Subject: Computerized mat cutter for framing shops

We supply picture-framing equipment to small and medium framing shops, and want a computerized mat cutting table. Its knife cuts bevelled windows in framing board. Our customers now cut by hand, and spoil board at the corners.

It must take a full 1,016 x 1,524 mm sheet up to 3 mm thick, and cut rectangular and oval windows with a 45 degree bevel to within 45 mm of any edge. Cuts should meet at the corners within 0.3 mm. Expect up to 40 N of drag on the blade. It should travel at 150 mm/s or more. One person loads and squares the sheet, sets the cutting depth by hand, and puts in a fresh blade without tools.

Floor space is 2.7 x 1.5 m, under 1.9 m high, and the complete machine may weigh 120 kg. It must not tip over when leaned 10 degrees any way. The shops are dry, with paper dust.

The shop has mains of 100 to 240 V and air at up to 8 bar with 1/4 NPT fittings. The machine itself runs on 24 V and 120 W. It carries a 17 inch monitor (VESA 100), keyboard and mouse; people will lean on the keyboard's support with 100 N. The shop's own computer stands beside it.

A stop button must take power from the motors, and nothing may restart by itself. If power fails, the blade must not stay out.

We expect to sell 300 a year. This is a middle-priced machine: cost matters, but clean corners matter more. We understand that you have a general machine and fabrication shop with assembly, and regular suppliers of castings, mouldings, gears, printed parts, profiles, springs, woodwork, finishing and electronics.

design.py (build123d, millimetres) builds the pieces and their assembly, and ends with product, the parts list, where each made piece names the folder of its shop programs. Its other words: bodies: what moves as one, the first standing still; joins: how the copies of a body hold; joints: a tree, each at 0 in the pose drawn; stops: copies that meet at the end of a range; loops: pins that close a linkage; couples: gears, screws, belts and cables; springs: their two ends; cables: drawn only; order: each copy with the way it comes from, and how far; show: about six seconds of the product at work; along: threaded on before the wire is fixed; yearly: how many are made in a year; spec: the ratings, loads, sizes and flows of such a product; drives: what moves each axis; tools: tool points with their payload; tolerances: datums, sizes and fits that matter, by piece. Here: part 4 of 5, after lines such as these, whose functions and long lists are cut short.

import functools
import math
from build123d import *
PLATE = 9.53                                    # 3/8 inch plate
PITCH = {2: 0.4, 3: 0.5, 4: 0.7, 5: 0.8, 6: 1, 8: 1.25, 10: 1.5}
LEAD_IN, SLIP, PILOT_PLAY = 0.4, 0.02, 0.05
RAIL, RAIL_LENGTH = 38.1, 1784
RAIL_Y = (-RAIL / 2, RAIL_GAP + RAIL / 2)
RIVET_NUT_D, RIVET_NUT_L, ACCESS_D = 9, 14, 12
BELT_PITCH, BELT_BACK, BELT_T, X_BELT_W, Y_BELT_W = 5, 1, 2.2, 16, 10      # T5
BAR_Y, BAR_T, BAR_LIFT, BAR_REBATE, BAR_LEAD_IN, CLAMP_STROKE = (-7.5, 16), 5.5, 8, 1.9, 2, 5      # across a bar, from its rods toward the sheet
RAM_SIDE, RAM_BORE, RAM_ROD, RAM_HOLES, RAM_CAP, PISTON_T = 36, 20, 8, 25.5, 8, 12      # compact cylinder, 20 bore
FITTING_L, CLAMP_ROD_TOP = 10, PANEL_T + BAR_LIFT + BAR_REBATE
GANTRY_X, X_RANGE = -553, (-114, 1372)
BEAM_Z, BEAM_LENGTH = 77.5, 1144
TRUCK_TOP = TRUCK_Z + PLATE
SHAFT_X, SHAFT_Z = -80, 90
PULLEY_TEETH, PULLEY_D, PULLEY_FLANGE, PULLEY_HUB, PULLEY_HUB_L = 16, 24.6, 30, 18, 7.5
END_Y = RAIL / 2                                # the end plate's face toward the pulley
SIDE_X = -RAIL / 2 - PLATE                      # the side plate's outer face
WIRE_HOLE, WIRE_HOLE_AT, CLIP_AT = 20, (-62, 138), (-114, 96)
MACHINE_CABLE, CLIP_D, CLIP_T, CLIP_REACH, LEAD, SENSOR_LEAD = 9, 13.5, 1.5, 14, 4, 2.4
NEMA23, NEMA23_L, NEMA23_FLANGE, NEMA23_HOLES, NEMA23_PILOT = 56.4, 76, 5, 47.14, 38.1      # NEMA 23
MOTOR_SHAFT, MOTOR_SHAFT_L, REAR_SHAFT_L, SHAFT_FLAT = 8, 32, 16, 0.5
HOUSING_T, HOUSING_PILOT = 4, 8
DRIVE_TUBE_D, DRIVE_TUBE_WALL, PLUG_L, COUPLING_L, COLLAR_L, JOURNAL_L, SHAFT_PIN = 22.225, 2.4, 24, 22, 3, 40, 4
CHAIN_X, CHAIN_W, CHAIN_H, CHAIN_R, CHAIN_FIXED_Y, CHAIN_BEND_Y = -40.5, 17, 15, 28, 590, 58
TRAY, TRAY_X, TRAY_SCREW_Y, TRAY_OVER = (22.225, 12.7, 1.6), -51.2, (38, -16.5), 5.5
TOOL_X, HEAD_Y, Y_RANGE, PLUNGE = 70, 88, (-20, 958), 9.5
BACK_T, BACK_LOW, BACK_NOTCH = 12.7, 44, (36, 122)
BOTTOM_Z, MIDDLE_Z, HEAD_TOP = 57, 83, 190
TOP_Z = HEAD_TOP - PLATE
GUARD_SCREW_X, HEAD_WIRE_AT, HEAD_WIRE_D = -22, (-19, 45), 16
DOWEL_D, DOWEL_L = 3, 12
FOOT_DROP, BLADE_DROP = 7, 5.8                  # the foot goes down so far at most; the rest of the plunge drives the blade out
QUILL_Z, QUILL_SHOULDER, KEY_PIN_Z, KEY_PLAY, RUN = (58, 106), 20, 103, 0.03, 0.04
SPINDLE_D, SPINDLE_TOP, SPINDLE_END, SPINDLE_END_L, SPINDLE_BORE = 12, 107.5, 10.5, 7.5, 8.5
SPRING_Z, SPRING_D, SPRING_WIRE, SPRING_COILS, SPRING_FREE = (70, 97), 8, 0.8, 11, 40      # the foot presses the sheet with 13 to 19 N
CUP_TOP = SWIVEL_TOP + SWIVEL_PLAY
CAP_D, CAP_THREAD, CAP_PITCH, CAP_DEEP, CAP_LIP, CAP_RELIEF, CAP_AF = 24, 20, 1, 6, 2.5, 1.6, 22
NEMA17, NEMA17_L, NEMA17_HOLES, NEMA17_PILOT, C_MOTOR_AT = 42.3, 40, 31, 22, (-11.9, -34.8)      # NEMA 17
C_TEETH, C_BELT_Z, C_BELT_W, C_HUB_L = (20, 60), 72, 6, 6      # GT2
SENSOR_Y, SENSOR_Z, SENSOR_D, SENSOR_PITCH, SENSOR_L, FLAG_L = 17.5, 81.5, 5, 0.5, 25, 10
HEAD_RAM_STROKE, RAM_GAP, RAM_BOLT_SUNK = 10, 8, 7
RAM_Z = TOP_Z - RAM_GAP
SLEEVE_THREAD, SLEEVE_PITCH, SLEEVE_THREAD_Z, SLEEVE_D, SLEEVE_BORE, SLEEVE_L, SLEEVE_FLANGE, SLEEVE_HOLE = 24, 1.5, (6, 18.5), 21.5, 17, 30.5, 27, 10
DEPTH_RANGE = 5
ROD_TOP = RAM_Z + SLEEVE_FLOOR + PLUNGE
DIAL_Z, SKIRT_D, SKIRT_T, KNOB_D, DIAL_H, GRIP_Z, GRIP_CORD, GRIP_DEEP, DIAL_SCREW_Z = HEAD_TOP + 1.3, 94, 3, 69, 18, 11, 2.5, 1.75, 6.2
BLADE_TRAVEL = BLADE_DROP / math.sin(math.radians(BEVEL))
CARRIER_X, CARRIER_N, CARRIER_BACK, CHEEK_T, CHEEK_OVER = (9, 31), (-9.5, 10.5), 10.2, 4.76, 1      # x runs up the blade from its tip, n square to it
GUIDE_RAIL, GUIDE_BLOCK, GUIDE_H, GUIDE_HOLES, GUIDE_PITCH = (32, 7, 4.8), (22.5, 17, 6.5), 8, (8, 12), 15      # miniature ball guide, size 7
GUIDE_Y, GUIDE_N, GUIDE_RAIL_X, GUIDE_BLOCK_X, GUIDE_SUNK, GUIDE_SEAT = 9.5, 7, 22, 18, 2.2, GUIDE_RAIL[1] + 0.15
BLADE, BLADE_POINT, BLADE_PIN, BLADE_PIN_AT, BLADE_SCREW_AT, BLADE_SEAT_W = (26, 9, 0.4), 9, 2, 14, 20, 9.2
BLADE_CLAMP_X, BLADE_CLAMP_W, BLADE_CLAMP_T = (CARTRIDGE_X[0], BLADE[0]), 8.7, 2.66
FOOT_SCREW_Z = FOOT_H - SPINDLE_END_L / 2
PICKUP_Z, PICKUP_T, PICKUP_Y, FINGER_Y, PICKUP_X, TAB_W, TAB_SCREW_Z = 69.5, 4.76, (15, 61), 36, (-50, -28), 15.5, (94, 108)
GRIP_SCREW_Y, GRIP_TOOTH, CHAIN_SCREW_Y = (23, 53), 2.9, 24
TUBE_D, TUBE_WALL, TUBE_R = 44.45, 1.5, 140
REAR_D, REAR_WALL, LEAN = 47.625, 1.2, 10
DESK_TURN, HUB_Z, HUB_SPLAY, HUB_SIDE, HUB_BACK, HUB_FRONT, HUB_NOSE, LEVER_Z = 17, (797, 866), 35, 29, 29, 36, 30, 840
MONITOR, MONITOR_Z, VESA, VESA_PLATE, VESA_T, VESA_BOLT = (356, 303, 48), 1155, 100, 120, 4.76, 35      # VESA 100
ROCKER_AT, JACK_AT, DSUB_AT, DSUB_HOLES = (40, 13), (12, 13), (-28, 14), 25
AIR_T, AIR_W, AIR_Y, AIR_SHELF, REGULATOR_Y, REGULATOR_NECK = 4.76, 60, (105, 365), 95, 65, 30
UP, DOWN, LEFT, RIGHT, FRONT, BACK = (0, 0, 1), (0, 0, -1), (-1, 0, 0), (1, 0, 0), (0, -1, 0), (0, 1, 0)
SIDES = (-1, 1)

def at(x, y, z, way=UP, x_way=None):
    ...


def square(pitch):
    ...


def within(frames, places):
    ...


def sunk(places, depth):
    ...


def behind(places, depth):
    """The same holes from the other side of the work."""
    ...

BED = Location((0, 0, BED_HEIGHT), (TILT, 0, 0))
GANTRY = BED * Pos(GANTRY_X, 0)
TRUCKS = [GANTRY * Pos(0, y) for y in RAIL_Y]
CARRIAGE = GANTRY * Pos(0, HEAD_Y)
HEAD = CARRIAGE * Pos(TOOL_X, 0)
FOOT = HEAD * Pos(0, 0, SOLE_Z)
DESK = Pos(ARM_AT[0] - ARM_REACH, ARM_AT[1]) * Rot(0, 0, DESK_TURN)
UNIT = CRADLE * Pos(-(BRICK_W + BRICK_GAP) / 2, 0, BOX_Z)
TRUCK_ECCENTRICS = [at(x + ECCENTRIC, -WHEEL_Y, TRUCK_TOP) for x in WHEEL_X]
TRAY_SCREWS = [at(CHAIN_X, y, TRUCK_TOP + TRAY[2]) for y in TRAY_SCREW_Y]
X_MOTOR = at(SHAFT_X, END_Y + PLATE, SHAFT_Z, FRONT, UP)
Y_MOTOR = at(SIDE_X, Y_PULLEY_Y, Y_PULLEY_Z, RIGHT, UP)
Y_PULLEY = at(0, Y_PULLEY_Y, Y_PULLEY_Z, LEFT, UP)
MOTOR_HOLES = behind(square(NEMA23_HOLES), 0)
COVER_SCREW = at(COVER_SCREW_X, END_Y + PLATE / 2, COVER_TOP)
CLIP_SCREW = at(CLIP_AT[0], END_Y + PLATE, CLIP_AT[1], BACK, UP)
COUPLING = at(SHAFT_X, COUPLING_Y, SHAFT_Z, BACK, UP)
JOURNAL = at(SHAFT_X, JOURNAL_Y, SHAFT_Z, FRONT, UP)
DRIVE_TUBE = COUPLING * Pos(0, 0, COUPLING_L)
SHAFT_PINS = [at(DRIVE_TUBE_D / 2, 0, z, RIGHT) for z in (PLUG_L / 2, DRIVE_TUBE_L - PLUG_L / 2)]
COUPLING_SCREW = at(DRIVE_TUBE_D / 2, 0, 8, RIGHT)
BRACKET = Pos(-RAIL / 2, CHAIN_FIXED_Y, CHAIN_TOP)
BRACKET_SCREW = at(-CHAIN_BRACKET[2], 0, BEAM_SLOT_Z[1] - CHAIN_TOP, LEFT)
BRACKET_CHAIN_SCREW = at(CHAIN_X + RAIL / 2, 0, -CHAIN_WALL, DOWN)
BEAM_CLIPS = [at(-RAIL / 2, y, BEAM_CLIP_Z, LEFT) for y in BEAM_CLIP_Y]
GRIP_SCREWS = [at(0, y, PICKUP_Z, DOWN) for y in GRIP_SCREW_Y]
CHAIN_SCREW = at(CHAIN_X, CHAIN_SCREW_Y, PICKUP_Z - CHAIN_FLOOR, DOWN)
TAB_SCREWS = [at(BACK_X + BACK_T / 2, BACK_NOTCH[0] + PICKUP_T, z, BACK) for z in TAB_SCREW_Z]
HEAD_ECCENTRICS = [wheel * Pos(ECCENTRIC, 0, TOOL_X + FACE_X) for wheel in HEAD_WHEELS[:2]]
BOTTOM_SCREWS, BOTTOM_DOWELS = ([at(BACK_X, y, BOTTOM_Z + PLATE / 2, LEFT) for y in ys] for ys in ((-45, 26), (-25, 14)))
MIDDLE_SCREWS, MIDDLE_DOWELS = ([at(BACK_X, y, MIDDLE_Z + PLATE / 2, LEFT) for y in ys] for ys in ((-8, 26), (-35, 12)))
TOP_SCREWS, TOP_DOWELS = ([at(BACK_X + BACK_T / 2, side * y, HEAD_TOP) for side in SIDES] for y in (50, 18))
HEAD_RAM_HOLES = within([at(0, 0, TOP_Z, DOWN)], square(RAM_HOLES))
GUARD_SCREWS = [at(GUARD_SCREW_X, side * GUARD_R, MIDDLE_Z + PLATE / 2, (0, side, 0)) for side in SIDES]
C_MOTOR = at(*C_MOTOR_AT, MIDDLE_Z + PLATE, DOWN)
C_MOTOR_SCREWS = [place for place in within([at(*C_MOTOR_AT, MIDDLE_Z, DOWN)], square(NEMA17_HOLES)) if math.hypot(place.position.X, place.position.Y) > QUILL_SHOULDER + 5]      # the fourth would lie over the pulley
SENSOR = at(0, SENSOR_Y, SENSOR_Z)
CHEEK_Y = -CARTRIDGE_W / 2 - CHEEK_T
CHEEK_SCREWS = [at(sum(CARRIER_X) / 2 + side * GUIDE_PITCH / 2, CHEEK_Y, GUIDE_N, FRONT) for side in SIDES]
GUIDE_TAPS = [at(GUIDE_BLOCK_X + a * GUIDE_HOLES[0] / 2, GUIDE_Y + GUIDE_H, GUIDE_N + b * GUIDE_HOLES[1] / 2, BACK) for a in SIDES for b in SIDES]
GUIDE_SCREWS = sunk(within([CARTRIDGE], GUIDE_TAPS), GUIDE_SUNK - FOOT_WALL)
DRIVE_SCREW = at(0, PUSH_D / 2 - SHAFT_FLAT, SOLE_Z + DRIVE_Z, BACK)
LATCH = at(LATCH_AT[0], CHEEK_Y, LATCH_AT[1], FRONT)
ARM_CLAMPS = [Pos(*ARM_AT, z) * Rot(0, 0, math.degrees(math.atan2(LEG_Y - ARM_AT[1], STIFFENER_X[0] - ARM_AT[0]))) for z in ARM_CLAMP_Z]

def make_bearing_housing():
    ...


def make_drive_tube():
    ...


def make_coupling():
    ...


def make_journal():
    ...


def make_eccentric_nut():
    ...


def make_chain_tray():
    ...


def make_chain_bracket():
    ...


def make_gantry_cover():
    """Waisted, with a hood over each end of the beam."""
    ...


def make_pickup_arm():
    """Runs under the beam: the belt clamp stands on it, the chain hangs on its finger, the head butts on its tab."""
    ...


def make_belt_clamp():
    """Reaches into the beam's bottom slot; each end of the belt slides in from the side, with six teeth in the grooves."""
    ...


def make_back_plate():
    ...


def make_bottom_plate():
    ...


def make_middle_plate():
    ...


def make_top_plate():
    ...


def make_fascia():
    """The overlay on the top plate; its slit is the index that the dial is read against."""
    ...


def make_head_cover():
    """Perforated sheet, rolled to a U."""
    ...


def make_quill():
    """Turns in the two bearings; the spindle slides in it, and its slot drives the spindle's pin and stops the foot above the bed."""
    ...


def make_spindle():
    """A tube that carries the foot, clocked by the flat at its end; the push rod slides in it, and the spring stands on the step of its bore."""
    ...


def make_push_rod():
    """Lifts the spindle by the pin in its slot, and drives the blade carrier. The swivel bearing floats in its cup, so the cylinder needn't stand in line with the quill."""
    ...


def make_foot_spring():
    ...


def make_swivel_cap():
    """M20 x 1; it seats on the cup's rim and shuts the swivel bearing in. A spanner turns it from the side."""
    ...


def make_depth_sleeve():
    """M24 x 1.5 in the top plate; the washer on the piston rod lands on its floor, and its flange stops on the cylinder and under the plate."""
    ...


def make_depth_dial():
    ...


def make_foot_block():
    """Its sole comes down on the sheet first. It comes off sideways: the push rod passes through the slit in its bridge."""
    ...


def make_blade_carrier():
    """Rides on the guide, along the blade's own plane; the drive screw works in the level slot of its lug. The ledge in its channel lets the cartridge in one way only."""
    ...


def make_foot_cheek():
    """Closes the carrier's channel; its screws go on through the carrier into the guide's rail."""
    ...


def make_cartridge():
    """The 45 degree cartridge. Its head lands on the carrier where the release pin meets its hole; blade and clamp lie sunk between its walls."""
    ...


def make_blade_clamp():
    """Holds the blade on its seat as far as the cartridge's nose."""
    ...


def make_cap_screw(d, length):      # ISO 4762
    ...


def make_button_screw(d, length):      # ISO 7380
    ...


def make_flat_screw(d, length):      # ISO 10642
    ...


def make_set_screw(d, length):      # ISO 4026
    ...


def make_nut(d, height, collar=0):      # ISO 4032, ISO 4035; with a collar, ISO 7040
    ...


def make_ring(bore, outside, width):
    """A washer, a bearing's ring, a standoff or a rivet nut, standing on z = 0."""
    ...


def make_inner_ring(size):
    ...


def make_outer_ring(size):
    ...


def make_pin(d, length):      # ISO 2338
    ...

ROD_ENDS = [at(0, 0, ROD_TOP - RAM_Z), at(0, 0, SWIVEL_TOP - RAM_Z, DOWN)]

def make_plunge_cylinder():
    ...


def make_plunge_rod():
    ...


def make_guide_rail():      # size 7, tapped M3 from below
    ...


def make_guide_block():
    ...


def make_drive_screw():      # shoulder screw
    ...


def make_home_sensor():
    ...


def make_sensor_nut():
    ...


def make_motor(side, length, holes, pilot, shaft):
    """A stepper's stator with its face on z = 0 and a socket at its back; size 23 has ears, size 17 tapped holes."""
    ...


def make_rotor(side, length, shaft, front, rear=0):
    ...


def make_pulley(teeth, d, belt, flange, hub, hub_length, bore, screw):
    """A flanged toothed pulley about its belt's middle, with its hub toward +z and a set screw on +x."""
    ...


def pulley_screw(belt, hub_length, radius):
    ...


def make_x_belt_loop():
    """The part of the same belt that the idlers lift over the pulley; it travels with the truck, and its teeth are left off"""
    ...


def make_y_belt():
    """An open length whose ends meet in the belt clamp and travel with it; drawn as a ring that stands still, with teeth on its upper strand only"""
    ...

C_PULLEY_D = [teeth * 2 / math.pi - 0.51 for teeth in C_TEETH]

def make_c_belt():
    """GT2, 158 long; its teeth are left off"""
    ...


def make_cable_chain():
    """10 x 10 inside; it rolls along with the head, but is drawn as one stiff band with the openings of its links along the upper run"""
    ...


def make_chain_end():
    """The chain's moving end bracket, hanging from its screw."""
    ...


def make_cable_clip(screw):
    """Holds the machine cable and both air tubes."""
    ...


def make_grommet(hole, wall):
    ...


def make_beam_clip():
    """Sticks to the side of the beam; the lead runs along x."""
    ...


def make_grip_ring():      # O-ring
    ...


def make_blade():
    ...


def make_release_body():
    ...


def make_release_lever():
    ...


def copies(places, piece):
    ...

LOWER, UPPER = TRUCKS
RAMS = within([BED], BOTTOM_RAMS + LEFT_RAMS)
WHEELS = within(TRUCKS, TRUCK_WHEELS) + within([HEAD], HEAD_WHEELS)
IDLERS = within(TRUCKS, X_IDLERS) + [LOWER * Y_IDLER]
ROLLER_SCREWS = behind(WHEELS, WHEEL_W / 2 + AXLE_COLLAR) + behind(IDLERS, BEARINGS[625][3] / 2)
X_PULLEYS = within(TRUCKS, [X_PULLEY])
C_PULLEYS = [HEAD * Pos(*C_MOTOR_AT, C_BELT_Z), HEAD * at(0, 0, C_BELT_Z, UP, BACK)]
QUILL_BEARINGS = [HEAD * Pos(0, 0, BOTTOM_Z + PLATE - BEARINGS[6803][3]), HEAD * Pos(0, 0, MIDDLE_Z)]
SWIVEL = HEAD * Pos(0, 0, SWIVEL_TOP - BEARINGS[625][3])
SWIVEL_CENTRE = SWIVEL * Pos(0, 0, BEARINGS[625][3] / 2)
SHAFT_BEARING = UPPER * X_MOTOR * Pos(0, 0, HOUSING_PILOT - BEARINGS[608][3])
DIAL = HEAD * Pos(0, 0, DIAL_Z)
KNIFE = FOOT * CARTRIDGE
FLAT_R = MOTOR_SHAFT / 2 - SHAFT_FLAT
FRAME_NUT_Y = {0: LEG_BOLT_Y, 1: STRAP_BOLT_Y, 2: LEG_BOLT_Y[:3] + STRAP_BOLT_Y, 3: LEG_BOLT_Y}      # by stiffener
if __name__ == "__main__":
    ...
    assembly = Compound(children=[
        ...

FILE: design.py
        *copies(within(TRUCKS, TRUCK_ECCENTRICS) + within([HEAD], HEAD_ECCENTRICS), make_eccentric_nut()),  # Eccentric nut
        *copies(ROLLER_SCREWS[:8] + ROLLER_SCREWS[10:11] + ROLLER_SCREWS[15:], make_cap_screw(5, 40)),  # Wheel screw, thread lock
        *copies(ROLLER_SCREWS[8:10], make_cap_screw(5, 45)),  # Long wheel screw, thread lock
        *copies(ROLLER_SCREWS[11:15], make_cap_screw(5, 30)),  # Idler screw, thread lock
        IDLERS[4] * Pos(0, 0, -SIDE_X) * make_ring(5.3, 10, 1),  # Idler washer-1
        IDLERS[4] * Pos(0, 0, 1 - SIDE_X) * make_nut(5, 4.7, 1.5),  # Idler nut-1
        LOWER * X_MOTOR * make_motor(NEMA23, NEMA23_L, NEMA23_HOLES, NEMA23_PILOT, MOTOR_SHAFT),  # X motor-1
        LOWER * X_MOTOR * make_rotor(NEMA23, NEMA23_L, MOTOR_SHAFT, MOTOR_SHAFT_L, REAR_SHAFT_L),  # X rotor-1
        UPPER * Y_MOTOR * make_motor(NEMA23, NEMA23_L, NEMA23_HOLES, NEMA23_PILOT, MOTOR_SHAFT),  # Y motor-1
        UPPER * Y_MOTOR * make_rotor(NEMA23, NEMA23_L, MOTOR_SHAFT, MOTOR_SHAFT_L),  # Y rotor-1
        *copies(sunk(within([LOWER * X_MOTOR, UPPER * Y_MOTOR], MOTOR_HOLES), -NEMA23_FLANGE), make_cap_screw(4, 12)),  # Motor screw
        *copies(X_PULLEYS, make_pulley(PULLEY_TEETH, PULLEY_D, X_BELT_W, PULLEY_FLANGE, PULLEY_HUB, PULLEY_HUB_L, MOTOR_SHAFT, 4)),  # X pulley
        UPPER * Y_PULLEY * make_pulley(PULLEY_TEETH, PULLEY_D, Y_BELT_W, PULLEY_FLANGE, PULLEY_HUB, PULLEY_HUB_L, MOTOR_SHAFT, 4),  # Y pulley-1
        *copies([*within(X_PULLEYS, [pulley_screw(X_BELT_W, PULLEY_HUB_L, FLAT_R + 5)]), UPPER * Y_PULLEY * pulley_screw(Y_BELT_W, PULLEY_HUB_L, FLAT_R + 5),
                 GANTRY * COUPLING * COUPLING_SCREW * Pos(0, 0, FLAT_R + 5 - DRIVE_TUBE_D / 2)], make_set_screw(4, 5)),  # Shaft set screw, thread lock
        GANTRY * COUPLING * make_coupling(),  # Coupling-1
        GANTRY * DRIVE_TUBE * make_drive_tube(),  # Drive tube-1
        GANTRY * JOURNAL * make_journal(),  # Journal-1
        *copies(sunk(within([GANTRY * DRIVE_TUBE], SHAFT_PINS), DRIVE_TUBE_D / 2 + 11), make_pin(SHAFT_PIN, 22)),  # Shaft pin
        UPPER * X_MOTOR * make_bearing_housing(),  # Bearing housing-1
        SHAFT_BEARING * make_inner_ring(608),  # Shaft bearing inner-1
        SHAFT_BEARING * make_outer_ring(608),  # Shaft bearing outer-1
        *copies(sunk(within([UPPER * X_MOTOR], MOTOR_HOLES), -HOUSING_T), make_button_screw(4, 12)),  # Housing screw
        *copies(within(TRUCKS, [Pos(SHAFT_X, 0)]), make_x_belt_loop()),  # X belt loop
        GANTRY * make_y_belt(),  # Y belt-1
        GANTRY * Pos(TRAY_X, 0, TRUCK_TOP) * make_chain_tray(),  # Chain tray-1
        *copies([truck * screw for truck, screw in zip(TRUCKS, TRAY_SCREWS)], make_button_screw(4, 10)),  # Tray screw, thread lock
        GANTRY * BRACKET * make_chain_bracket(),  # Chain bracket-1
        GANTRY * BRACKET * BRACKET_SCREW * make_button_screw(5, 12),  # Bracket screw-1
        *copies(within([GANTRY], BEAM_CLIPS), make_beam_clip()),  # Beam clip
        GANTRY * Pos(CHAIN_X, 0) * make_cable_chain(),  # Cable chain-1
        CARRIAGE * Pos(CHAIN_X, CHAIN_SCREW_Y, PICKUP_Z) * make_chain_end(),  # Chain end-1
        *copies([GANTRY * BRACKET * BRACKET_CHAIN_SCREW, CARRIAGE * CHAIN_SCREW], make_flat_screw(3, 6)),  # Chain screw
        UPPER * at(WIRE_HOLE_AT[0], END_Y + PLATE, WIRE_HOLE_AT[1], BACK) * make_grommet(WIRE_HOLE, PLATE),  # Gantry grommet-1
        UPPER * CLIP_SCREW * make_cable_clip(4),  # Cable clip-1
        UPPER * CLIP_SCREW * Pos(0, 0, CLIP_T) * make_button_screw(4, 10),  # Clip screw-1
        GANTRY * make_gantry_cover(),  # Gantry cover-1
        *copies(within(TRUCKS, [COVER_SCREW]), make_button_screw(4, 12)),  # Cover screw

        CARRIAGE * make_pickup_arm(),  # Pickup arm-1
        CARRIAGE * make_belt_clamp(),  # Belt clamp-1
        *copies(within([CARRIAGE], GRIP_SCREWS), make_button_screw(4, 10)),  # Pickup screw, thread lock
        *copies(within([HEAD], TAB_SCREWS), make_button_screw(5, 14)),  # Head screw, thread lock
        HEAD * make_back_plate(),  # Back plate-1
        HEAD * make_bottom_plate(),  # Bottom plate-1
        HEAD * make_middle_plate(),  # Middle plate-1
        *copies([HEAD * Pos(*HEAD_WIRE_AT, z + PLATE) for z in (BOTTOM_Z, MIDDLE_Z)], make_grommet(HEAD_WIRE_D, PLATE)),  # Head grommet
        HEAD * make_top_plate(),  # Top plate-1
        *copies(within([HEAD], BOTTOM_SCREWS + MIDDLE_SCREWS), make_button_screw(4, 20)),  # Deck screw
        *copies(within([HEAD], sunk(BOTTOM_DOWELS + MIDDLE_DOWELS, BACK_T + DOWEL_L / 2) + sunk(TOP_DOWELS, PLATE + DOWEL_L / 2)), make_pin(DOWEL_D, DOWEL_L)),  # Head dowel
        *copies(within([HEAD], TOP_SCREWS), make_flat_screw(4, 20)),  # Top screw
        HEAD * Pos(0, 0, HEAD_TOP) * make_fascia(),  # Fascia-1
        HEAD * make_head_cover(),  # Head cover-1
        *copies(within([HEAD], GUARD_SCREWS), make_button_screw(3, 6)),  # Head cover screw
        HEAD * C_MOTOR * make_motor(NEMA17, NEMA17_L, NEMA17_HOLES, NEMA17_PILOT, 5),  # C motor-1
        HEAD * C_MOTOR * make_rotor(NEMA17, NEMA17_L, 5, 24),  # C rotor-1
        *copies(within([HEAD], C_MOTOR_SCREWS), make_button_screw(3, 14)),  # C motor screw
        C_PULLEYS[0] * make_pulley(C_TEETH[0], C_PULLEY_D[0], C_BELT_W, 16, 16, C_HUB_L, 5, 3),  # C motor pulley-1
        C_PULLEYS[1] * make_pulley(C_TEETH[1], C_PULLEY_D[1], C_BELT_W, 42, 28, C_HUB_L, QUILL_SHOULDER, 3),  # Quill pulley-1
        C_PULLEYS[0] * pulley_screw(C_BELT_W, C_HUB_L, 2.5 - SHAFT_FLAT + 4) * make_set_screw(3, 4),  # C set screw, thread lock-1
        C_PULLEYS[1] * pulley_screw(C_BELT_W, C_HUB_L, QUILL_SHOULDER / 2 - 0.01 + FLAG_L) * make_set_screw(3, FLAG_L),  # Flag set screw, thread lock-1
        HEAD * SENSOR * make_home_sensor(),  # C home sensor-1
        HEAD * Pos(0, SENSOR_Y, MIDDLE_Z + PLATE) * make_sensor_nut(),  # Sensor nut-1
        HEAD * Pos(0, 0, C_BELT_Z) * Rot(0, 0, math.degrees(math.atan2(*C_MOTOR_AT[::-1]))) * make_c_belt(),  # C belt-1
        HEAD * make_quill(),  # Quill-1
        *copies(QUILL_BEARINGS, make_inner_ring(6803)),  # Quill bearing inner
        *copies(QUILL_BEARINGS, make_outer_ring(6803)),  # Quill bearing outer
        HEAD * make_spindle(),  # Spindle-1
        HEAD * at(0, -8, KEY_PIN_Z, BACK) * make_pin(SHAFT_PIN, 16),  # Key pin-1
        HEAD * make_push_rod(),  # Push rod-1
        HEAD * Pos(0, 0, SPRING_Z[0]) * make_foot_spring(),  # Foot spring-1
        HEAD * DRIVE_SCREW * make_drive_screw(),  # Drive screw, thread lock-1
        SWIVEL * make_inner_ring(625),  # Swivel inner-1
        SWIVEL * make_outer_ring(625),  # Swivel outer-1
        SWIVEL * Rot(180, 0, 0) * make_cap_screw(5, 12),  # Swivel screw, thread lock-1
        HEAD * Pos(0, 0, CUP_TOP) * make_swivel_cap(),  # Swivel cap-1
        HEAD * Pos(0, 0, RAM_Z) * make_plunge_cylinder(),  # Plunge cylinder-1
        HEAD * Pos(0, 0, RAM_Z) * make_plunge_rod(),  # Plunge rod-1
        *copies(within([HEAD], HEAD_RAM_HOLES), make_ring(5.3, 8, RAM_GAP)),  # Cylinder spacer
        *copies(sunk(within([HEAD], HEAD_RAM_HOLES), RAM_BOLT_SUNK - RAM_GAP - 2 * RAM_CAP - PISTON_T - HEAD_RAM_STROKE), make_cap_screw(5, 45)),  # Plunge cylinder screw
        HEAD * Pos(0, 0, ROD_TOP) * make_ring(5.3, 15, 1.2),  # Stop washer-1
        HEAD * Pos(0, 0, ROD_TOP + 1.2) * make_button_screw(5, 10),  # Stop washer screw, thread lock-1
        HEAD * Pos(0, 0, RAM_Z) * make_depth_sleeve(),  # Depth sleeve-1
        HEAD * at(SLEEVE_THREAD / 2 + 10, 0, TOP_Z + PLATE / 2, RIGHT) * make_set_screw(4, 10),  # Drag screw-1
        DIAL * make_depth_dial(),  # Depth dial-1
        DIAL * Pos(0, 0, GRIP_Z) * make_grip_ring(),  # Grip ring-1
        DIAL * at(0, SLEEVE_D / 2 - SLIP + 10, DIAL_SCREW_Z, BACK) * make_set_screw(4, 10),  # Dial set screw-1
        FOOT * make_foot_block(),  # Foot block-1
        KNIFE * make_guide_block(),  # Guide block-1
        KNIFE * make_guide_rail(),  # Guide rail-1
        *copies(within([FOOT], GUIDE_SCREWS), make_cap_screw(2, 6)),  # Guide screw, thread lock
        KNIFE * make_blade_carrier(),  # Blade carrier-1
        KNIFE * make_foot_cheek(),  # Foot cheek-1
        *copies(within([KNIFE], CHEEK_SCREWS), make_flat_screw(3, 25)),  # Cheek screw
        FOOT * at(0, SPINDLE_END / 2 - SHAFT_FLAT + 10, FOOT_SCREW_Z, BACK) * make_set_screw(4, 10),  # Foot set screw, thread lock-1
        KNIFE * LATCH * make_release_body(),  # Release body-1
        KNIFE * LATCH * Rot(0, 0, 60) * make_release_lever(),  # Release lever-1
        KNIFE * make_cartridge(),  # Cartridge-1
        KNIFE * make_blade(),  # Blade-1
        KNIFE * Pos(0, 0, BLADE[2]) * make_blade_clamp(),  # Blade clamp-1
        KNIFE * Pos(BLADE_SCREW_AT, 0, BLADE[2] + BLADE_CLAMP_T) * make_flat_screw(3, 8),  # Blade screw-1
        KNIFE * Pos(BLADE_PIN_AT, 0, -3.5) * make_pin(BLADE_PIN, 6),  # Blade pin-1
    ])


# ---- Product
def point(frame, x=0, y=0, z=0):
    return [round(v, 3) for v in (frame * Pos(x, y, z)).position]


def heading(frame, way=UP):
    return [round(b - a, 6) for a, b in zip(frame.position, (frame * Pos(*way)).position)]


def named(name, *numbers):
    return [f"{name}-{k}" for k in numbers]


def run(name, last, first=1):
    return named(name, *range(first, last + 1))


def ones(*names):
    return [f"{name}-1" for name in names]


def thread(place, d, length, male=False, pitch=None):
    return {"male": male, "d": d, "pitch": pitch or PITCH[d], "from": point(place), "to": point(place, 0, 0, -length)}


def made(material, finish, *names):
    return {name: {"folder": name.lower().replace(" ", "_"), "material": material, "finish": finish} for name in names}


def standard(size, *names, **more):
    return {name: {"bought": size, **more} for name in names}


def unit(size, finish, material, grams, *threads):
    return {"bought": size, "finish": finish, "material": material, "grams": grams, **({"threads": list(threads)} if threads else {})}


def joint(name, kind, on, moves, frame, way=UP, **more):
    return {"name": name, "type": kind, "on": on, "moves": moves, "at": point(frame), "axis": heading(frame, way), **more}


def put(names, frame, way=UP, travel=40, **more):
    return {"put": names, "from": heading(frame, way), "travel": travel, **more}


def worked_in(names, frame, *moves, **more):
    """By several straight moves in that frame, given from its place outward."""
    return put(names, frame, tuple(Vector(moves[0]).normalized()), math.hypot(*moves[0]), path=[heading(frame, move) for move in moves], **more)


def start(*names):
    return {"put": list(names)}


def group(name, *steps):
    return {"group": name, "steps": list(steps)}


def threaded(*names):
    return {"put": list(names), "in_place": "threaded"}


ALU, EXTRUDED, BENDING_ALU, STEEL, SHEET_STEEL = "aluminium 6061-T6", "aluminium 6063-T6", "aluminium 5052-H32", "mild steel S235", "steel DC01"
BLACK, BLACK_PLASTIC, BLUE = "#2b2624 paint", "#221f1e plastic", "#35588a paint"
WORLD = Location()
X_MOTOR_NAME = "stepper motor NEMA 23, 57 x 76, 1.9 N m, 2 A, double shaft 8"
Y_MOTOR_NAME = "stepper motor NEMA 23, 57 x 76, 1.9 N m, 2 A, shaft 8"
C_MOTOR_NAME = "stepper motor NEMA 17, 42 x 40, 0.45 N m, 1.5 A"
X_BELT_NAME = "timing belt T5 x 16, polyurethane with steel cords, open length"
CLAMP_RAM_NAME, PLUNGE_RAM_NAME = "compact air cylinder, single-acting pull, long rod, bore 20, stroke 5, 4 bar", "compact air cylinder with long through rod, bore 20, stroke 10, 4 bar"
RELEASE_NAME, STOP_NAME = "cam-action spring plunger M6 with lever, pin 4", "emergency stop button 22 mm, mushroom 36"
GUIDE_NAME = "miniature profile rail guide, size 7, tapped rail 32 long"
T_NUT = unit("T-slot nut M5, slot 8", "zinc steel", "steel", 9, thread(Pos(0, 0, -1.6), 5, 6))
RIVET_NUT = unit("flush rivet nut M6", "zinc steel", "steel", 4, thread(Pos(0, 0, RIVET_NUT_L), 6, RIVET_NUT_L))      # drawn without the bulge that setting raises behind the wall

PIECES = {
    **made(STEEL, BLACK, "Front leg", "Rear leg", "Rear strut", "Computer arm", "Left wing", "Right wing", "Monitor plate"),
    **made(SHEET_STEEL, BLACK, "Stand panel"),
    **made(SHEET_STEEL, BLUE, "Chassis", "Lid"),
    **made(STEEL, "zinc steel", "Striker", "Pickup arm", "Blade clamp"),
    **made(ALU, "#d9d4d0 paint", "Bed panel"),
    **made(ALU, "aluminium", "Arm clamp", "Tensioner", "Tensioner slide", "Belt shoe", "Belt plate", "Bottom fence", "Left fence", "Truck", "End plate", "Idler plate", "Motor plate", "Bearing housing",
           "Wheel spacer", "Idler spacer", "Idler post", "Drive tube", "Belt clamp", "Back plate", "Bottom plate", "Middle plate", "Top plate", "Depth dial"),
    **made(ALU, BLACK, "Shelf hub"),
    **made(ALU, "black anodised aluminium", "Magnet holder", "Foot block", "Blade carrier", "Foot cheek", "Cartridge"),
    **made(EXTRUDED, "aluminium", "Rail", "Beam", "Bottom clamp", "Left clamp", "Chain tray", "Chain bracket"),
    **made(EXTRUDED, BLACK, "Frame member", "Stiffener"),
    **made(BENDING_ALU, "aluminium", "Strap", "Air bracket"),
    **made(BENDING_ALU, BLACK, "Head cover"),
    **made(BENDING_ALU, "#3d3632 paint", "Fascia"),
    **made("free-cutting steel 11SMnPb30", "zinc steel", "Coupling", "Journal", "Eccentric nut"),
    **made("stainless steel 303", "stainless steel", "Spindle", "Swivel cap"),
    **made("spring steel", "steel", "Foot spring"),
    **made("phosphor bronze", "bronze", "Quill", "Push rod"),
    **made("brass C360", "brass", "Depth sleeve"),
    **made("acetal (POM)", BLACK_PLASTIC, "Wheel", "X idler", "Y idler"),
    **made("ABS", "#2a2322 plastic", "Gantry cover"),
    **made("plywood", "#d8d3cc paint", "Shelf"),
    **made("FR4", "green plastic", "Control board"),
    **made(ALU, "aluminium", "End stop"),

    **standard("ISO7380 M3x6", "Lid screw", "Board screw", "Data socket screw"),
    **standard("ISO7380 M3x6", "Head cover screw", finish="blackened steel"),
    **standard("ISO7380 M3x8", "Socket screw"),
    **standard("ISO7380 M3x14", "C motor screw"),
    **standard("ISO7380 M3x16", "Fan screw"),
    **standard("ISO7380 M4x10", "Pickup screw, thread lock", "Tray screw, thread lock", "Clip screw", "Reservoir screw"),
    **standard("ISO7380 M4x12", "Monitor screw", "Housing screw"),
    **standard("ISO7380 M4x12", "Cover screw", finish="blackened steel"),
    **standard("ISO7380 M4x20", "Deck screw"),
    **standard("ISO7380 M5x10", "Stop washer screw, thread lock"),
    **standard("ISO7380 M5x12", "Bracket screw"),
    **standard("ISO7380 M5x14", "Head screw, thread lock"),
    **standard("ISO7380 M5x16", "Belt screw", "Tensioner screw", "Rail screw"),
    **standard("ISO7380 M6x12", "Hub screw", finish="blackened steel"),
    **standard("ISO7380 M6x12", "Loom clip screw"),
    **standard("ISO7380 M6x16", "Air bolt", "Bed bolt", "Strap screw"),
    **standard("ISO7380 M6x16", "Apron bolt", finish="blackened steel"),
    **standard("ISO7380 M6x60", "Ledge bolt", finish="blackened steel"),
    **standard("ISO4017 M6x60", "Wing bolt", finish="blackened steel"),
    **standard("DIN315 M6", "Wing nut", finish="blackened steel"),
    **standard("ISO4762 M2x6", "Guide screw, thread lock"),
    **standard("ISO4762 M3x25", "Valve screw"),
    **standard("ISO4762 M4x12", "Motor screw"),
    **standard("ISO4762 M4x25", "Pull screw", finish="blackened steel"),
    **standard("ISO4762 M5x12", "Swivel screw, thread lock"),
    **standard("ISO4762 M5x20", "Holder screw"),
    **standard("ISO4762 M5x30", "Idler screw, thread lock"),
    **standard("ISO4762 M5x40", "Wheel screw, thread lock"),
    **standard("ISO4762 M5x45", "Long wheel screw, thread lock", "Plunge cylinder screw"),
    **standard("ISO4762 M6x45", "Arm clamp screw"),
    **standard("ISO10642 M3x6", "Chain screw"),
    **standard("ISO10642 M3x8", "Blade screw"),
    **standard("ISO10642 M3x25", "Cheek screw"),
    **standard("ISO10642 M4x20", "Corner screw", "Truck screw", "Striker screw, thread lock", "Top screw"),
    **standard("ISO10642 M5x12", "Bar screw, thread lock"),
    **standard("ISO10642 M5x20", "Beam screw"),
    **standard("ISO10642 M6x12", "Monitor bolt"),
    **standard("ISO10642 M6x16", "Cylinder screw"),
    **standard("ISO4026 M3x4", "C set screw, thread lock"),
    **standard("ISO4026 M3x10", "Flag set screw, thread lock"),      # it holds the quill pulley, and its end is the home sensor's flag
    **standard("ISO4026 M4x5", "Shaft set screw, thread lock"),
    **standard("ISO4026 M4x10", "Dial set screw", "Foot set screw, thread lock"),
    **standard("TAPPING 4.2x16", "Shelf screw"),
    **standard("ISO4032 M3", "Unit nut"),
    **standard("ISO7040 M5", "Idler nut"),
    **standard("ISO7040 M6", "Stand nut", finish="blackened steel"),
    **standard("ISO4035 M8x1", "Jack nut"),
    **standard("ISO7089 M5", "Idler washer"),
    **standard("ISO2338 2x6", "Blade pin"),
    **standard("ISO2338 3x12", "Head dowel"),
    **standard("ISO2338 4x16", "Key pin"),
    **standard("ISO2338 4x22", "Shaft pin"),
    **standard("CLINCH M3", "Clinch nut"),
    **standard("STANDOFF M3x8", "Standoff"),
    # The bearings are bought sealed (2RS), which their names leave out
    **standard("BEARING 625", "Wheel bearing inner", "Wheel bearing outer", "Swivel inner", "Swivel outer"),
    **standard("BEARING 608", "Shaft bearing inner", "Shaft bearing outer"),
    **standard("BEARING 6803", "Quill bearing inner", "Quill bearing outer"),
    **standard("ORING 65.5x2.5", "Grip ring"),
    **standard("MAGNET 12x3", "Home magnet"),
    **standard("FOOT 8x3", "Head buffer"),
    **standard("FOOT 10x3", "Unit foot"),
    **standard("SWITCH rocker", "Power switch"),
    **standard("JACK 5.5x2.1", "Power jack"),

    "Rail nut": T_NUT, "Tensioner nut": T_NUT, "Beam nut": T_NUT,
    "Rivet nut": RIVET_NUT, "Tube rivet nut": RIVET_NUT,
    "Crush sleeve": unit("round spacer 6.4 x 10, 44 long", "zinc steel", "steel", 16),      # it lies across the strut, and the rear leg's walls are clamped on its ends
    "Cylinder spacer": unit("round spacer 5.3 x 8, 8 long", "zinc steel", "steel", 1.8),
    "Wheel shim": unit("precision shim 5.1 x 8 x 1", "steel", "steel", 0.2),
    "Axle collar": unit("round spacer 5.1 x 8, 2 long", "zinc steel", "steel", 0.45),
    "Guide block": unit(GUIDE_NAME, "stainless steel", "stainless steel", 10, *(thread(place, 2, 2.8) for place in GUIDE_TAPS)),
    "Guide rail": unit(GUIDE_NAME, "stainless steel", "stainless steel", 7, *(thread(place, 3, GUIDE_RAIL[2]) for place in sunk(CHEEK_SCREWS, GUIDE_Y - CHEEK_Y))),
    "Drive screw, thread lock": unit("hardened shoulder screw 4 x 8, M3", "steel", "steel", 1.6, thread(WORLD, 3, 5, True)),
    "C home sensor": unit("inductive home switch M5 x 0.5, range 1.5, 24 V, NPN", "stainless steel", "stainless steel", 4, thread(Pos(0, 0, SENSOR_L - 4), SENSOR_D, SENSOR_L - 4, True, SENSOR_PITCH)),
    "Sensor nut": unit("lock nut M5 x 0.5", "stainless steel", "stainless steel", 0.5, thread(Pos(0, 0, 2.5), SENSOR_D, 2.5, False, SENSOR_PITCH)),
    "Line plug": unit("blanking plug for a 4 mm push-in fitting", "#c9ccd0 plastic", "PBT", 0.5),
    "Lead clip": unit("self-adhesive saddle clip for an 8 mm lead", BLACK_PLASTIC, "PA6", 1.5),
    "Beam clip": unit("self-adhesive saddle clip for a 4 mm lead", BLACK_PLASTIC, "PA6", 1),
    "Monitor plug": unit("video plug, D-sub 15, on the monitor's lead", BLACK_PLASTIC, "PVC", 25),
    "Drag screw": unit("set screw M4 x 10 with nylon tip", "blackened steel", "steel", 1, thread(WORLD, 4, 10, True)),
    "Stop washer": unit("large washer ISO 7093, 5.3 x 15", "zinc steel", "steel", 1.5),
    "Front insert": unit("ribbed tube insert M10 for 44.45 tube", BLACK_PLASTIC, "PA6", 45, thread(Pos(0, 0, 25), 10, 27)),
    "Rear insert": unit("ribbed tube insert M10 for 47.6 tube", BLACK_PLASTIC, "PA6", 50, thread(Pos(0, 0, 25), 10, 27)),
    "Levelling foot": unit("levelling foot M10, base 29", "chrome", "steel", 62, thread(Pos(0, 0, 20), 10, 34, True)),
    "Tube plug": unit("ribbed plug for 44.45 tube", BLACK_PLASTIC, "LDPE", 6),
    "Clamp lever": unit("adjustable clamp lever with M8 stud", BLACK, "zinc", 75, thread(WORLD, 8, HUB_FRONT - TUBE_D / 2, True)),
    "Monitor": unit("17 inch LCD monitor, VESA 100", "#38322f plastic", "ABS", 2700, *(thread(place, 4, 10) for place in behind(square(VESA), 0))),
    "Screen": unit("17 inch LCD monitor, VESA 100", "#101216 plastic", "glass", 250),
    "Keyboard": unit("wireless keyboard, 104 keys", "#2e2826 plastic", "ABS", 750),
    "Mouse": unit("wireless mouse", BLACK_PLASTIC, "ABS", 90),
    "Rail buffer": unit("rubber buffer 14 x 14 with M5 stud", "black rubber", "rubber", 5, thread(WORLD, 5, 9, True)),
    "Gantry buffer": unit("rubber buffer 14 x 14, 70 Shore A, with M5 stud", "black rubber", "rubber", 5, thread(WORLD, 5, 9, True)),
    "Stop legend": unit("legend disc 58 for a 22 mm stop button", "#f2c80f plastic", "PC", 3),
    "Stop collar": unit(STOP_NAME, "chrome", "zinc", 35, thread(Pos(0, 0, -2), 22, 16, True, 1.5)),
    "Stop button": unit(STOP_NAME, "#e0140c plastic", "PA6", 12),
    "Stop contact": unit("contact block with ring nut, 2 NC, 24 V 6 A", BLACK_PLASTIC, "PA6", 40, thread(WORLD, 22, 16, False, 1.5)),
    "Clamp cylinder": unit(CLAMP_RAM_NAME, "aluminium", "aluminium", 85, *(thread(place, 6, 10) for place in square(RAM_HOLES))),
    "Clamp rod": unit(CLAMP_RAM_NAME, "chrome", "steel", 20, thread(Pos(0, 0, CLAMP_ROD_TOP), 5, 10)),
    "Plunge cylinder": unit(PLUNGE_RAM_NAME, "aluminium", "aluminium", 95),
    "Plunge rod": unit(PLUNGE_RAM_NAME, "chrome", "steel", 30, *(thread(end, 5, 11) for end in ROD_ENDS)),
    "Clamp valve": unit("3/2 solenoid valve 24 V 3 W with twin outlet and push-in fittings", "aluminium", "aluminium", 120),
    "Plunge valve": unit("5/2 solenoid valve 24 V 3 W with flow controls and push-in fittings", "aluminium", "aluminium", 130),
    "Air reservoir": unit("air reservoir 0.1 l, 10 bar, with foot, push-in fittings, non-return valve in its inlet and drain tap", "aluminium", "aluminium", 160),
    "Filter regulator": unit("self-draining filter regulator 1/4 NPT with gauge and twin push-in outlet, 8 to 4 bar", "#c9ccd0 plastic", "aluminium", 260, thread(Pos(0, 0, 12), REGULATOR_NECK, 12, True, 1.5),
                             thread(at(-22, 0, -22, LEFT), 13.72, 12, False, 1.411)),
    "Regulator nut": unit("panel nut M30 x 1.5", BLACK_PLASTIC, "acetal", 4, thread(Pos(0, 0, 6), REGULATOR_NECK, 6, False, 1.5)),
    "Power brick": unit("desktop power supply with fused, earthed inlet, 100-240 V in, 24 V 5 A 120 W out", BLACK_PLASTIC, "PC", 620),
    "Power plug": unit("barrel plug 5.5 x 2.1, 5 A", BLACK_PLASTIC, "PVC", 5),
    "Fan": unit("fan 40 x 10, 24 V 1.5 W", BLACK_PLASTIC, "PBT", 16),
    "Fan guard": unit("wire fan guard 40", "chrome", "steel", 5),
    "Machine socket": unit("keyed round receptacle, shell 17, 24 ways, 5 A", BLACK_PLASTIC, "PA6", 25),
    "Machine plug": unit("keyed round plug with cable clamp, shell 17, 24 ways, 5 A", BLACK_PLASTIC, "PA6", 40),
    "Data socket": unit("D-sub socket, 9 ways", "zinc steel", "steel", 7, *(thread(Pos(side * DSUB_HOLES / 2, 0), 3, 5) for side in SIDES)),
    "X motor": unit(X_MOTOR_NAME, "blackened steel", "steel", 760),
    "X rotor": unit(X_MOTOR_NAME, "steel", "steel", 340),
    "Y motor": unit(Y_MOTOR_NAME, "blackened steel", "steel", 760),
    "Y rotor": unit(Y_MOTOR_NAME, "steel", "steel", 330),
    "C motor": unit(C_MOTOR_NAME, "blackened steel", "steel", 215, *(thread(place, 3, 5.5) for place in square(NEMA17_HOLES))),
    "C rotor": unit(C_MOTOR_NAME, "steel", "steel", 70),
    "X pulley": unit("timing pulley T5, 16 teeth, for 16 belt, bore 8", "aluminium", "aluminium", 25, thread(pulley_screw(X_BELT_W, PULLEY_HUB_L, PULLEY_HUB / 2), 4, 5)),
    "Y pulley": unit("timing pulley T5, 16 teeth, for 10 belt, bore 8", "aluminium", "aluminium", 19, thread(pulley_screw(Y_BELT_W, PULLEY_HUB_L, PULLEY_HUB / 2), 4, 5)),
    "C motor pulley": unit("timing pulley GT2, 20 teeth, bore 5", "aluminium", "aluminium", 6, thread(pulley_screw(C_BELT_W, C_HUB_L, 8), 3, 5.5)),
    "Quill pulley": unit("timing pulley GT2, 60 teeth, bore 20", "aluminium", "aluminium", 26, thread(pulley_screw(C_BELT_W, C_HUB_L, 14), 3, 4)),
    "X belt": unit(X_BELT_NAME, "#c4c2c2 plastic", "TPU", 62),
    "X belt loop": unit(X_BELT_NAME, "#c4c2c2 plastic", "TPU", 5),
    "Y belt": unit("timing belt T5 x 10, polyurethane with steel cords, open length", "#ddd6c6 plastic", "TPU", 53),
    "C belt": unit("timing belt GT2 x 6, 158 long", "black rubber", "rubber", 2),
    "Cable chain": unit("cable chain 10 x 10, bend radius 28", BLACK_PLASTIC, "PA6", 85),
    "Chain end": unit("end bracket for a cable chain 10 x 10", BLACK_PLASTIC, "PA6", 3),
    "Duct grommet": unit("rubber grommet 12 x 3.2", "black rubber", "rubber", 0.5),
    "Gantry grommet": unit("rubber grommet 20 x 9.5", "black rubber", "rubber", 2),
    "Head grommet": unit("rubber grommet 16 x 9.5", "black rubber", "rubber", 1.5),
    "Cable clip": unit("P-clip 13.5 for M4", BLACK_PLASTIC, "PA6", 2),
    "Loom clip": unit("P-clip 13.5 for M6", BLACK_PLASTIC, "PA6", 2),
    "Release body": unit(RELEASE_NAME, "stainless steel", "stainless steel", 2.4, thread(WORLD, 6, CHEEK_T - 0.3, True)),
    "Release lever": unit(RELEASE_NAME, "blackened steel", "steel", 5),
    "Blade": unit("hardened mat cutter blade 26 x 9 x 0.4, ground point", "steel", "steel", 0.5),
}
PIECES["Top plate"]["threads"] = [thread(at(0, 0, HEAD_TOP), SLEEVE_THREAD, PLATE, False, SLEEVE_PITCH)]
PIECES["Middle plate"]["threads"] = [thread(at(0, SENSOR_Y, MIDDLE_Z + PLATE), SENSOR_D, PLATE, False, SENSOR_PITCH)]
PIECES["Push rod"]["threads"] = [thread(Pos(0, 0, CUP_TOP), CAP_THREAD, CAP_DEEP, True, CAP_PITCH)]
PIECES["Swivel cap"]["threads"] = [thread(Pos(0, 0, -CAP_RELIEF), CAP_THREAD, CAP_DEEP - CAP_RELIEF, False, CAP_PITCH)]
PIECES["Depth sleeve"]["threads"] = [thread(Pos(0, 0, SLEEVE_THREAD_Z[1]), SLEEVE_THREAD, SLEEVE_THREAD_Z[1] - SLEEVE_THREAD_Z[0], True, SLEEVE_PITCH)]

# The rollers in the order of their bearings: eight truck wheels, three head wheels, four X idlers, the Y idler; the wheels' second bearings follow
ROLLERS = run("Wheel", 11) + run("X idler", 4) + ones("Y idler")
ROLLER_SPACERS = run("Wheel spacer", 11) + run("Idler spacer", 4) + ones("Idler post")
ROLLER_AXLES = run("Wheel screw, thread lock", 8) + run("Long wheel screw, thread lock", 2) + ["Wheel screw, thread lock-9"] + run("Idler screw, thread lock", 4) + ["Wheel screw, thread lock-10"]
ROLLER_BODIES = [name.lower().replace("-", " ") for name in ROLLERS]
ON_HEAD = range(8, 11)
ON_GANTRY = [k for k in range(len(ROLLERS)) if k not in ON_HEAD]


def bearing_numbers(k):
    return [k + 1, len(ROLLERS) + k + 1] if k < len(WHEELS) else [k + 1]

def shims(k):
    """Between a wheel's bearings, and under its screw's head."""
    return [f"Wheel shim-{k + 1}", f"Axle collar-{k + 1}"] if k < len(WHEELS) else []


def axles(rollers):
    return [name for k in rollers for name in (*named("Wheel bearing inner", *bearing_numbers(k)), *shims(k), ROLLER_SPACERS[k], ROLLER_AXLES[k])]


BODIES = {
    "frame": ones("Bed panel"),
    "gantry": [*ones("Beam", "Idler plate", "Motor plate", "Idler washer", "Idler nut", "X motor", "Y motor", "Bearing housing", "Shaft bearing outer", "Y belt", "Chain tray", "Chain bracket",
                     "Bracket screw", "Cable chain", "Chain screw", "Cable clip", "Clip screw", "Gantry grommet", "Gantry cover", "Head buffer"),
               *run("Truck", 2), *run("End plate", 2), *run("Corner screw", 4), *run("Truck screw", 8), *run("Striker", 2), *run("Striker screw, thread lock", 2), *run("Gantry buffer", 2), *run("Beam nut", 9),
               *run("Beam screw", 8), *run("Eccentric nut", 4), *run("Motor screw", 8), *run("Housing screw", 4), *run("X belt loop", 2), *run("Tray screw, thread lock", 2), *run("Cover screw", 2),
               *run("Beam clip", 4), *axles(ON_GANTRY)],
    "drive shaft": [*ones("X rotor", "Coupling", "Drive tube", "Journal", "Shaft bearing inner"), *run("Shaft pin", 2), *run("X pulley", 2), *named("Shaft set screw, thread lock", 1, 2, 4)],
    "Y rotor": [*ones("Y rotor", "Y pulley"), "Shaft set screw, thread lock-3"],
    "head": [*ones("Back plate", "Bottom plate", "Middle plate", "Top plate", "Pickup arm", "Belt clamp", "Fascia", "Head cover", "C motor", "C belt", "Plunge cylinder", "Drag screw", "Chain end", "C home sensor", "Sensor nut"), "Chain screw-2",
             *run("Pickup screw, thread lock", 2), *run("Cylinder spacer", 4), *run("Head screw, thread lock", 2), *run("Deck screw", 4), *run("Head dowel", 6), *run("Top screw", 2), *run("Head cover screw", 2),
             *run("C motor screw", 3), *run("Head grommet", 2), *run("Quill bearing outer", 2), *run("Plunge cylinder screw", 4), *named("Eccentric nut", 5, 6), *axles(ON_HEAD)],
    "C rotor": ones("C rotor", "C motor pulley", "C set screw, thread lock"),
    "quill": [*ones("Quill", "Quill pulley", "Flag set screw, thread lock"), *run("Quill bearing inner", 2)],
    "push rod": ones("Push rod", "Swivel outer", "Swivel cap", "Drive screw, thread lock"),
    "foot": [*ones("Spindle", "Key pin", "Foot spring", "Foot block", "Foot set screw, thread lock", "Guide block"), *run("Guide screw, thread lock", 4)],
    "blade carrier": [*ones("Blade carrier", "Guide rail", "Foot cheek", "Release body", "Release lever", "Cartridge", "Blade", "Blade clamp", "Blade screw", "Blade pin"), *run("Cheek screw", 2)],
    "piston": ones("Plunge rod", "Swivel inner", "Swivel screw, thread lock", "Stop washer", "Stop washer screw, thread lock"),
    "dial": ones("Depth sleeve", "Depth dial", "Grip ring", "Dial set screw"),
    "bottom clamp": [*ones("Bottom clamp"), *run("Clamp rod", 4), *run("Bar screw, thread lock", 4)],
    "left clamp": [*ones("Left clamp"), *run("Clamp rod", 7, 5), *run("Bar screw, thread lock", 7, 5)],
    **{body: [roller, *named("Wheel bearing outer", *bearing_numbers(k))] for k, (body, roller) in enumerate(zip(ROLLER_BODIES, ROLLERS))},
}

JOINS = [
    *([stiffener, member, "weld"] for stiffener in run("Stiffener", 5) for member in run("Frame member", 2)),      # TIG fillets
    *(["Bed panel-1", stiffener, "glue"] for stiffener in run("Stiffener", 5)),      # structural acrylic
    *([nut, f"Stiffener-{k + 1}", "crimp"] for nut, k in zip(run("Rivet nut", 15), (k for k, ys in FRAME_NUT_Y.items() for _ in ys))),
    *([nut, owner, "crimp"] for nut, owner in zip(run("Tube rivet nut", 8), ["Front leg-1"] * 3 + ["Front leg-2"] * 3 + ["Computer arm-1"] * 2)),
    # The ribs of inserts and plugs are 1 mm over the tubes' bores, and fold over; they are drawn smooth, at the bore
    *([f"{end} insert-{k}", f"{end} leg-{k}", "press"] for end in ("Front", "Rear") for k in (1, 2)),
    *([plug, owner, "press"] for plug, owner in zip(run("Tube plug", 5), ("Front leg-1", "Rear strut-1", "Front leg-2", "Rear strut-2", "Computer arm-1"))),
    *([clamp, held, "clamp"] for clamp in run("Arm clamp", 2) for held in ones("Front leg", "Computer arm")),
    ["Keyboard-1", "Shelf-1", "rests"], ["Mouse-1", "Shelf-1", "rests"],
    ["Home magnet-1", "Magnet holder-1", "glue"],
    *([name, "Chassis-1", "press"] for name in run("Clinch nut", 6) + run("Standoff", 4)),
    *([foot, owner, "glue"] for foot, owner in zip(run("Unit foot", 6), ["Lid-1"] * 4 + ["Power brick-1"] * 2)),
    *([clip, "Computer arm-1", "glue"] for clip in run("Lead clip", 3)),
    *([clip, "Beam-1", "glue"] for clip in run("Beam clip", 4)),
    ["Power switch-1", "Chassis-1", "snap"],
    ["Machine plug-1", "Machine socket-1", "press"], ["Power plug-1", "Power jack-1", "press"],      # held by a coupling ring and by a spring contact
    ["Line plug-1", "Clamp cylinder-4", "press"], ["Line plug-2", "Clamp cylinder-7", "press"],      # held by the fittings' collets
    ["Head buffer-1", "Motor plate-1", "glue"],
    *([ring, roller, "press"] for k, roller in enumerate(ROLLERS) for ring in named("Wheel bearing outer", *bearing_numbers(k))),
    *([f"Wheel bearing outer-{k + 1}", roller, "snap"] for k, roller in enumerate(ROLLERS) if k >= len(WHEELS)),
    ["Coupling-1", "Drive tube-1", "glue"], ["Journal-1", "Drive tube-1", "glue"], ["Shaft pin-1", "Coupling-1", "press"], ["Shaft pin-2", "Journal-1", "press"],
    ["Shaft bearing outer-1", "Bearing housing-1", "press"], ["Shaft bearing inner-1", "Journal-1", "glue"],      # a slip fit with retaining compound
    *([dowel, "Back plate-1", "press"] for dowel in run("Head dowel", 6)),
    ["Quill bearing outer-1", "Bottom plate-1", "press"], ["Quill bearing outer-2", "Middle plate-1", "press"],
    *([ring, "Quill-1", "press"] for ring in run("Quill bearing inner", 2)),
    ["Key pin-1", "Spindle-1", "press"], ["Blade pin-1", "Cartridge-1", "press"],
    ["Fascia-1", "Top plate-1", "glue"],
]

DEPTH_TURN = 360 * DEPTH_RANGE / SLEEVE_PITCH
JOINTS = [
    joint("X", "slide", "frame", "gantry", GANTRY * Pos(0, RAIL_Y[0], RAIL / 2), RIGHT, range=list(X_RANGE)),
    joint("Y", "slide", "gantry", "head", CARRIAGE * Pos(0, 0, BEAM_Z + RAIL), BACK, range=list(Y_RANGE)),
    joint("C", "hinge", "head", "quill", SWIVEL_CENTRE),
    joint("plunge", "slide", "head", "piston", HEAD * Pos(0, 0, RAM_Z - RAM_CAP), DOWN, range=[0, PLUNGE]),
    # The push rod takes the foot down until the sole lies on the sheet (with no sheet, until the key pin lands in the quill's slot);
    # then it goes on against the foot's spring, and drives the blade out along its bevel
    joint("rod slide", "slide", "quill", "push rod", SWIVEL_CENTRE, DOWN, range=[0, PLUNGE]),
    joint("foot slide", "slide", "push rod", "foot", HEAD * Pos(0, 0, SPRING_Z[0]), range=[0, BLADE_DROP], after={"plunge": FOOT_DROP}, holds_by="load"),
    joint("blade slide", "slide", "foot", "blade carrier", KNIFE * Pos(GUIDE_BLOCK_X, GUIDE_Y + GUIDE_H / 2, GUIDE_N), LEFT, range=[0, round(BLADE_TRAVEL, 2)]),
    joint("depth", "screw", "head", "dial", DIAL, range=[0, DEPTH_TURN], pitch=SLEEVE_PITCH, holds_by=ones("Drag screw", "Depth sleeve")),
    joint("bottom clamp", "slide", "frame", "bottom clamp", RAMS[1], DOWN, range=[0, CLAMP_STROKE]),
    joint("left clamp", "slide", "frame", "left clamp", RAMS[5], DOWN, range=[0, CLAMP_STROKE]),
    joint("drive shaft", "hinge", "gantry", "drive shaft", X_PULLEYS[0]),
    joint("Y rotor", "hinge", "gantry", "Y rotor", UPPER * Y_PULLEY),
    joint("C rotor", "hinge", "head", "C rotor", C_PULLEYS[0]),
    *(joint(body, "hinge", "head" if k in ON_HEAD else "gantry", body, place) for k, (body, place) in enumerate(zip(ROLLER_BODIES, WHEELS + IDLERS))),
]

COUPLES = [
    {"follows": "Y rotor", "drive": "Y", "between": ones("Y pulley", "Belt clamp"), "belt": "Y belt-1", "ratio": -360 / (PULLEY_TEETH * BELT_PITCH)},
    {"follows": "C rotor", "drive": "C", "between": ones("C motor pulley", "Quill pulley"), "belt": "C belt-1"},
    {"follows": "y idler 1", "drive": "Y rotor", "between": ones("Y idler", "Y pulley"), "belt": "Y belt-1"},
    # The wheels only guide; their eccentric nuts press them into the slots
    *({"follows": ROLLER_BODIES[k], "drive": "X", "between": [ROLLERS[k], f"Rail-{k // 4 + 1}"], "friction": True} for k in range(8)),
    *({"follows": ROLLER_BODIES[k], "drive": "Y", "between": [ROLLERS[k], "Beam-1"], "friction": True} for k in ON_HEAD),
    *({"follows": ROLLER_BODIES[11 + k], "drive": "X", "between": [ROLLERS[11 + k], f"X belt-{k // 2 + 1}"], "friction": True} for k in range(4)),
    {"follows": "drive shaft", "drive": "x idler 1", "between": ones("X pulley", "X idler"), "belt": "X belt loop-1", "crossed": True},
]


def bearing(name, k=1):
    return [f"{name} inner-{k}", f"{name} outer-{k}"]


def roller_steps(k):
    """Press the bearings in, then hang the roller on its spacer and screw."""
    place, (first, *second) = (WHEELS + IDLERS)[k], bearing_numbers(k)
    pair = [step for number in second for step in (put(shims(k)[:1], place, DOWN), put(bearing("Wheel bearing", number), place, DOWN))]
    return [group(ROLLER_BODIES[k], start(ROLLERS[k]), put(bearing("Wheel bearing", first), place), *pair), put([ROLLER_SPACERS[k]], place, DOWN, 10),
            put([f"@{ROLLER_BODIES[k]}"], place, DOWN, 10), *(put([shim], place, DOWN, 10) for shim in shims(k)[1:]), put([ROLLER_AXLES[k]], place, DOWN, 47)]


def idler_steps(k):
    """An X idler drops into the truck's window with its spacer."""
    place = (WHEELS + IDLERS)[k]
    return [group(ROLLER_BODIES[k], start(ROLLERS[k]), put(bearing("Wheel bearing", k + 1), place), put([ROLLER_SPACERS[k]], place)),
            put([f"@{ROLLER_BODIES[k]}"], BED), put([ROLLER_AXLES[k]], place, DOWN, 42)]


def from_sides(name, frame, travel, *halves, way=1):
    """The copies on the left and on the right, each from its own side."""
    return [put(named(name, *half), frame, (way * side, 0, 0), travel) for side, half in zip(SIDES, halves)]


def gantry_end(k, side_plate, buffer, *more):
    truck, n = TRUCKS[k], k + 1
    return group(f"gantry end {n}", start(f"End plate-{n}"), put([side_plate], truck, RIGHT), put(run("Corner screw", 2 * n, 2 * n - 1), truck, RIGHT),
                 put([buffer], truck, (BACK, FRONT)[k], 25), put([f"Truck-{n}"], truck, DOWN), put(run("Truck screw", 4 * n, 4 * n - 3), truck, DOWN), *more,
                 put(run("Eccentric nut", 2 * n, 2 * n - 1), truck, UP, 12), *(step for wheel in range(4 * k, 4 * n) for step in roller_steps(wheel)),
                 *(step for idler in range(11 + 2 * k, 11 + 2 * n) for step in idler_steps(idler)))


STAND_STEPS = [
    start("Stand panel-1"), put(run("Arm clamp", 2), WORLD, LEFT, 150),
    *(step for k, side in zip((1, 2), SIDES) for step in (
        group(f"front leg {k}", start(f"Front leg-{k}"), put([f"Front insert-{k}"], WORLD, DOWN), put([f"Levelling foot-{2 * k - 1}"], WORLD, DOWN), put([f"Tube plug-{2 * k - 1}"], BED, BACK),
              put(run("Tube rivet nut", 3 * k, 3 * k - 2), WORLD, (side, 0, 0))),
        put([f"@front leg {k}"], WORLD, UP, 560),
        group(f"rear leg {k}", start(f"Rear leg-{k}"), put([f"Rear insert-{k}"], WORLD, DOWN), put([f"Levelling foot-{2 * k}"], WORLD, DOWN),
              group(f"strut {k}", start(f"Rear strut-{k}"), put(named("Crush sleeve", k, k + 2), WORLD, RIGHT, 50), put([f"Tube plug-{2 * k}"], BED, BACK)), put([f"@strut {k}"], Rot(LEAN, 0, 0), UP, 170)),
        put([f"@rear leg {k}"], WORLD, (side, 0, 0), 80))),
    *from_sides("Apron bolt", WORLD, 20, (1, 2, 3), (4, 5, 6)), *from_sides("Ledge bolt", WORLD, 65, (1,), (2,)), *from_sides("Stand nut", WORLD, 40, (1,), (2,), way=-1),
    *from_sides("Wing bolt", WORLD, 65, (1,), (2,)), *from_sides("Wing nut", WORLD, 20, (1,), (2,), way=-1),
    put(ones("Computer arm"), WORLD, UP, 480), put(run("Tube rivet nut", 8, 7), DESK, FRONT), put(run("Arm clamp screw", 2), ARM_CLAMPS[0], FRONT, 60),
]

CONTROL_UNIT = group(
    "control unit", start("Chassis-1"), put(run("Standoff", 4), UNIT, DOWN, 12), put(run("Clinch nut", 4), UNIT, DOWN, 5), *from_sides("Clinch nut", UNIT, 5, (5,), (6,), way=-1),
    worked_in(ones("Control board"), UNIT, (0, 0, 20), (0, 12, 0), (0, 0, 60)), put(run("Board screw", 4), UNIT, UP, 70),
    put(ones("Fan"), UNIT, FRONT, 15), put(ones("Fan guard", "Machine socket", "Power switch", "Power jack"), UNIT, BACK), put(ones("Data socket", "Jack nut"), UNIT, FRONT, 15),
    put(run("Fan screw", 4) + run("Socket screw", 4) + run("Data socket screw", 2), UNIT, BACK), put(run("Unit nut", 8), UNIT, FRONT, 8),
    put(ones("Lid"), UNIT, UP, 80), put(run("Lid screw", 4) + run("Unit foot", 4), UNIT), *from_sides("Lid screw", UNIT, 10, (5,), (6,)))

BED_GROUP = group(
    "bed",
    group("bed frame", start("Frame member-1"), put(run("Stiffener", 5), BED, BACK), put(["Frame member-2"], BED, BACK), put(run("Rivet nut", 15), BED, DOWN),
          *from_sides("Duct grommet", BED, 10, range(1, 11, 2), range(2, 11, 2))),
    start("@bed frame"), put(ones("Bed panel"), BED),
    *(step for k, nuts in ((1, [*range(1, 7), 13, 17]), (2, [*range(7, 13), 14, 15])) for step in (
        group(f"rail {k}", start(f"Rail-{k}"), put(named("Rail nut", *nuts), BED, LEFT, RAIL_LENGTH)), put([f"@rail {k}"], BED))),
    put(run("Rail screw", 12), BED, DOWN, 45), put(["Rail buffer-1"], BED, FRONT, 12), put(ones("Magnet holder"), BED, BACK), put(ones("Home magnet"), BED, RIGHT), put(["Holder screw-2"], BED, BACK),
    *(put(named("Clamp cylinder", k) + named("Clamp rod", k), BED, DOWN) for k in range(1, 8)),
    put(ones("Bottom fence", "Left fence"), BED), put(run("Cylinder screw", 14), BED), put(["Line plug-1"], BED, RIGHT, 10), put(["Line plug-2"], BED, BACK, 10), put(ones("Bottom clamp", "Left clamp"), BED), put(run("Bar screw, thread lock", 7), BED),
    put(ones("Stop legend"), BED), put(ones("Stop collar", "Stop button"), BED), put(ones("Stop contact"), BED, DOWN),
    CONTROL_UNIT, put(["@control unit"], BED, DOWN), group("brick", start("Power brick-1"), put(run("Unit foot", 6, 5), BED)), put(["@brick"], BED, DOWN),
    put(run("Strap", 2), BED, DOWN, 80), put(run("Strap screw", 4), BED, DOWN), put(ones("Machine plug", "Power plug"), BED, BACK),
    group("air set", start("Air bracket-1"), put(ones("Clamp valve", "Plunge valve"), BED, DOWN), put(run("Valve screw", 4), BED, DOWN), put(ones("Air reservoir"), BED, DOWN), put(run("Reservoir screw", 2), BED, DOWN), put(ones("Filter regulator"), WORLD, DOWN), put(ones("Regulator nut"), WORLD)),
    put(["@air set"], BED, DOWN), put(run("Air bolt", 2), BED, DOWN), put(ones("Loom clip"), BED, DOWN), put(ones("Loom clip screw"), BED, DOWN))
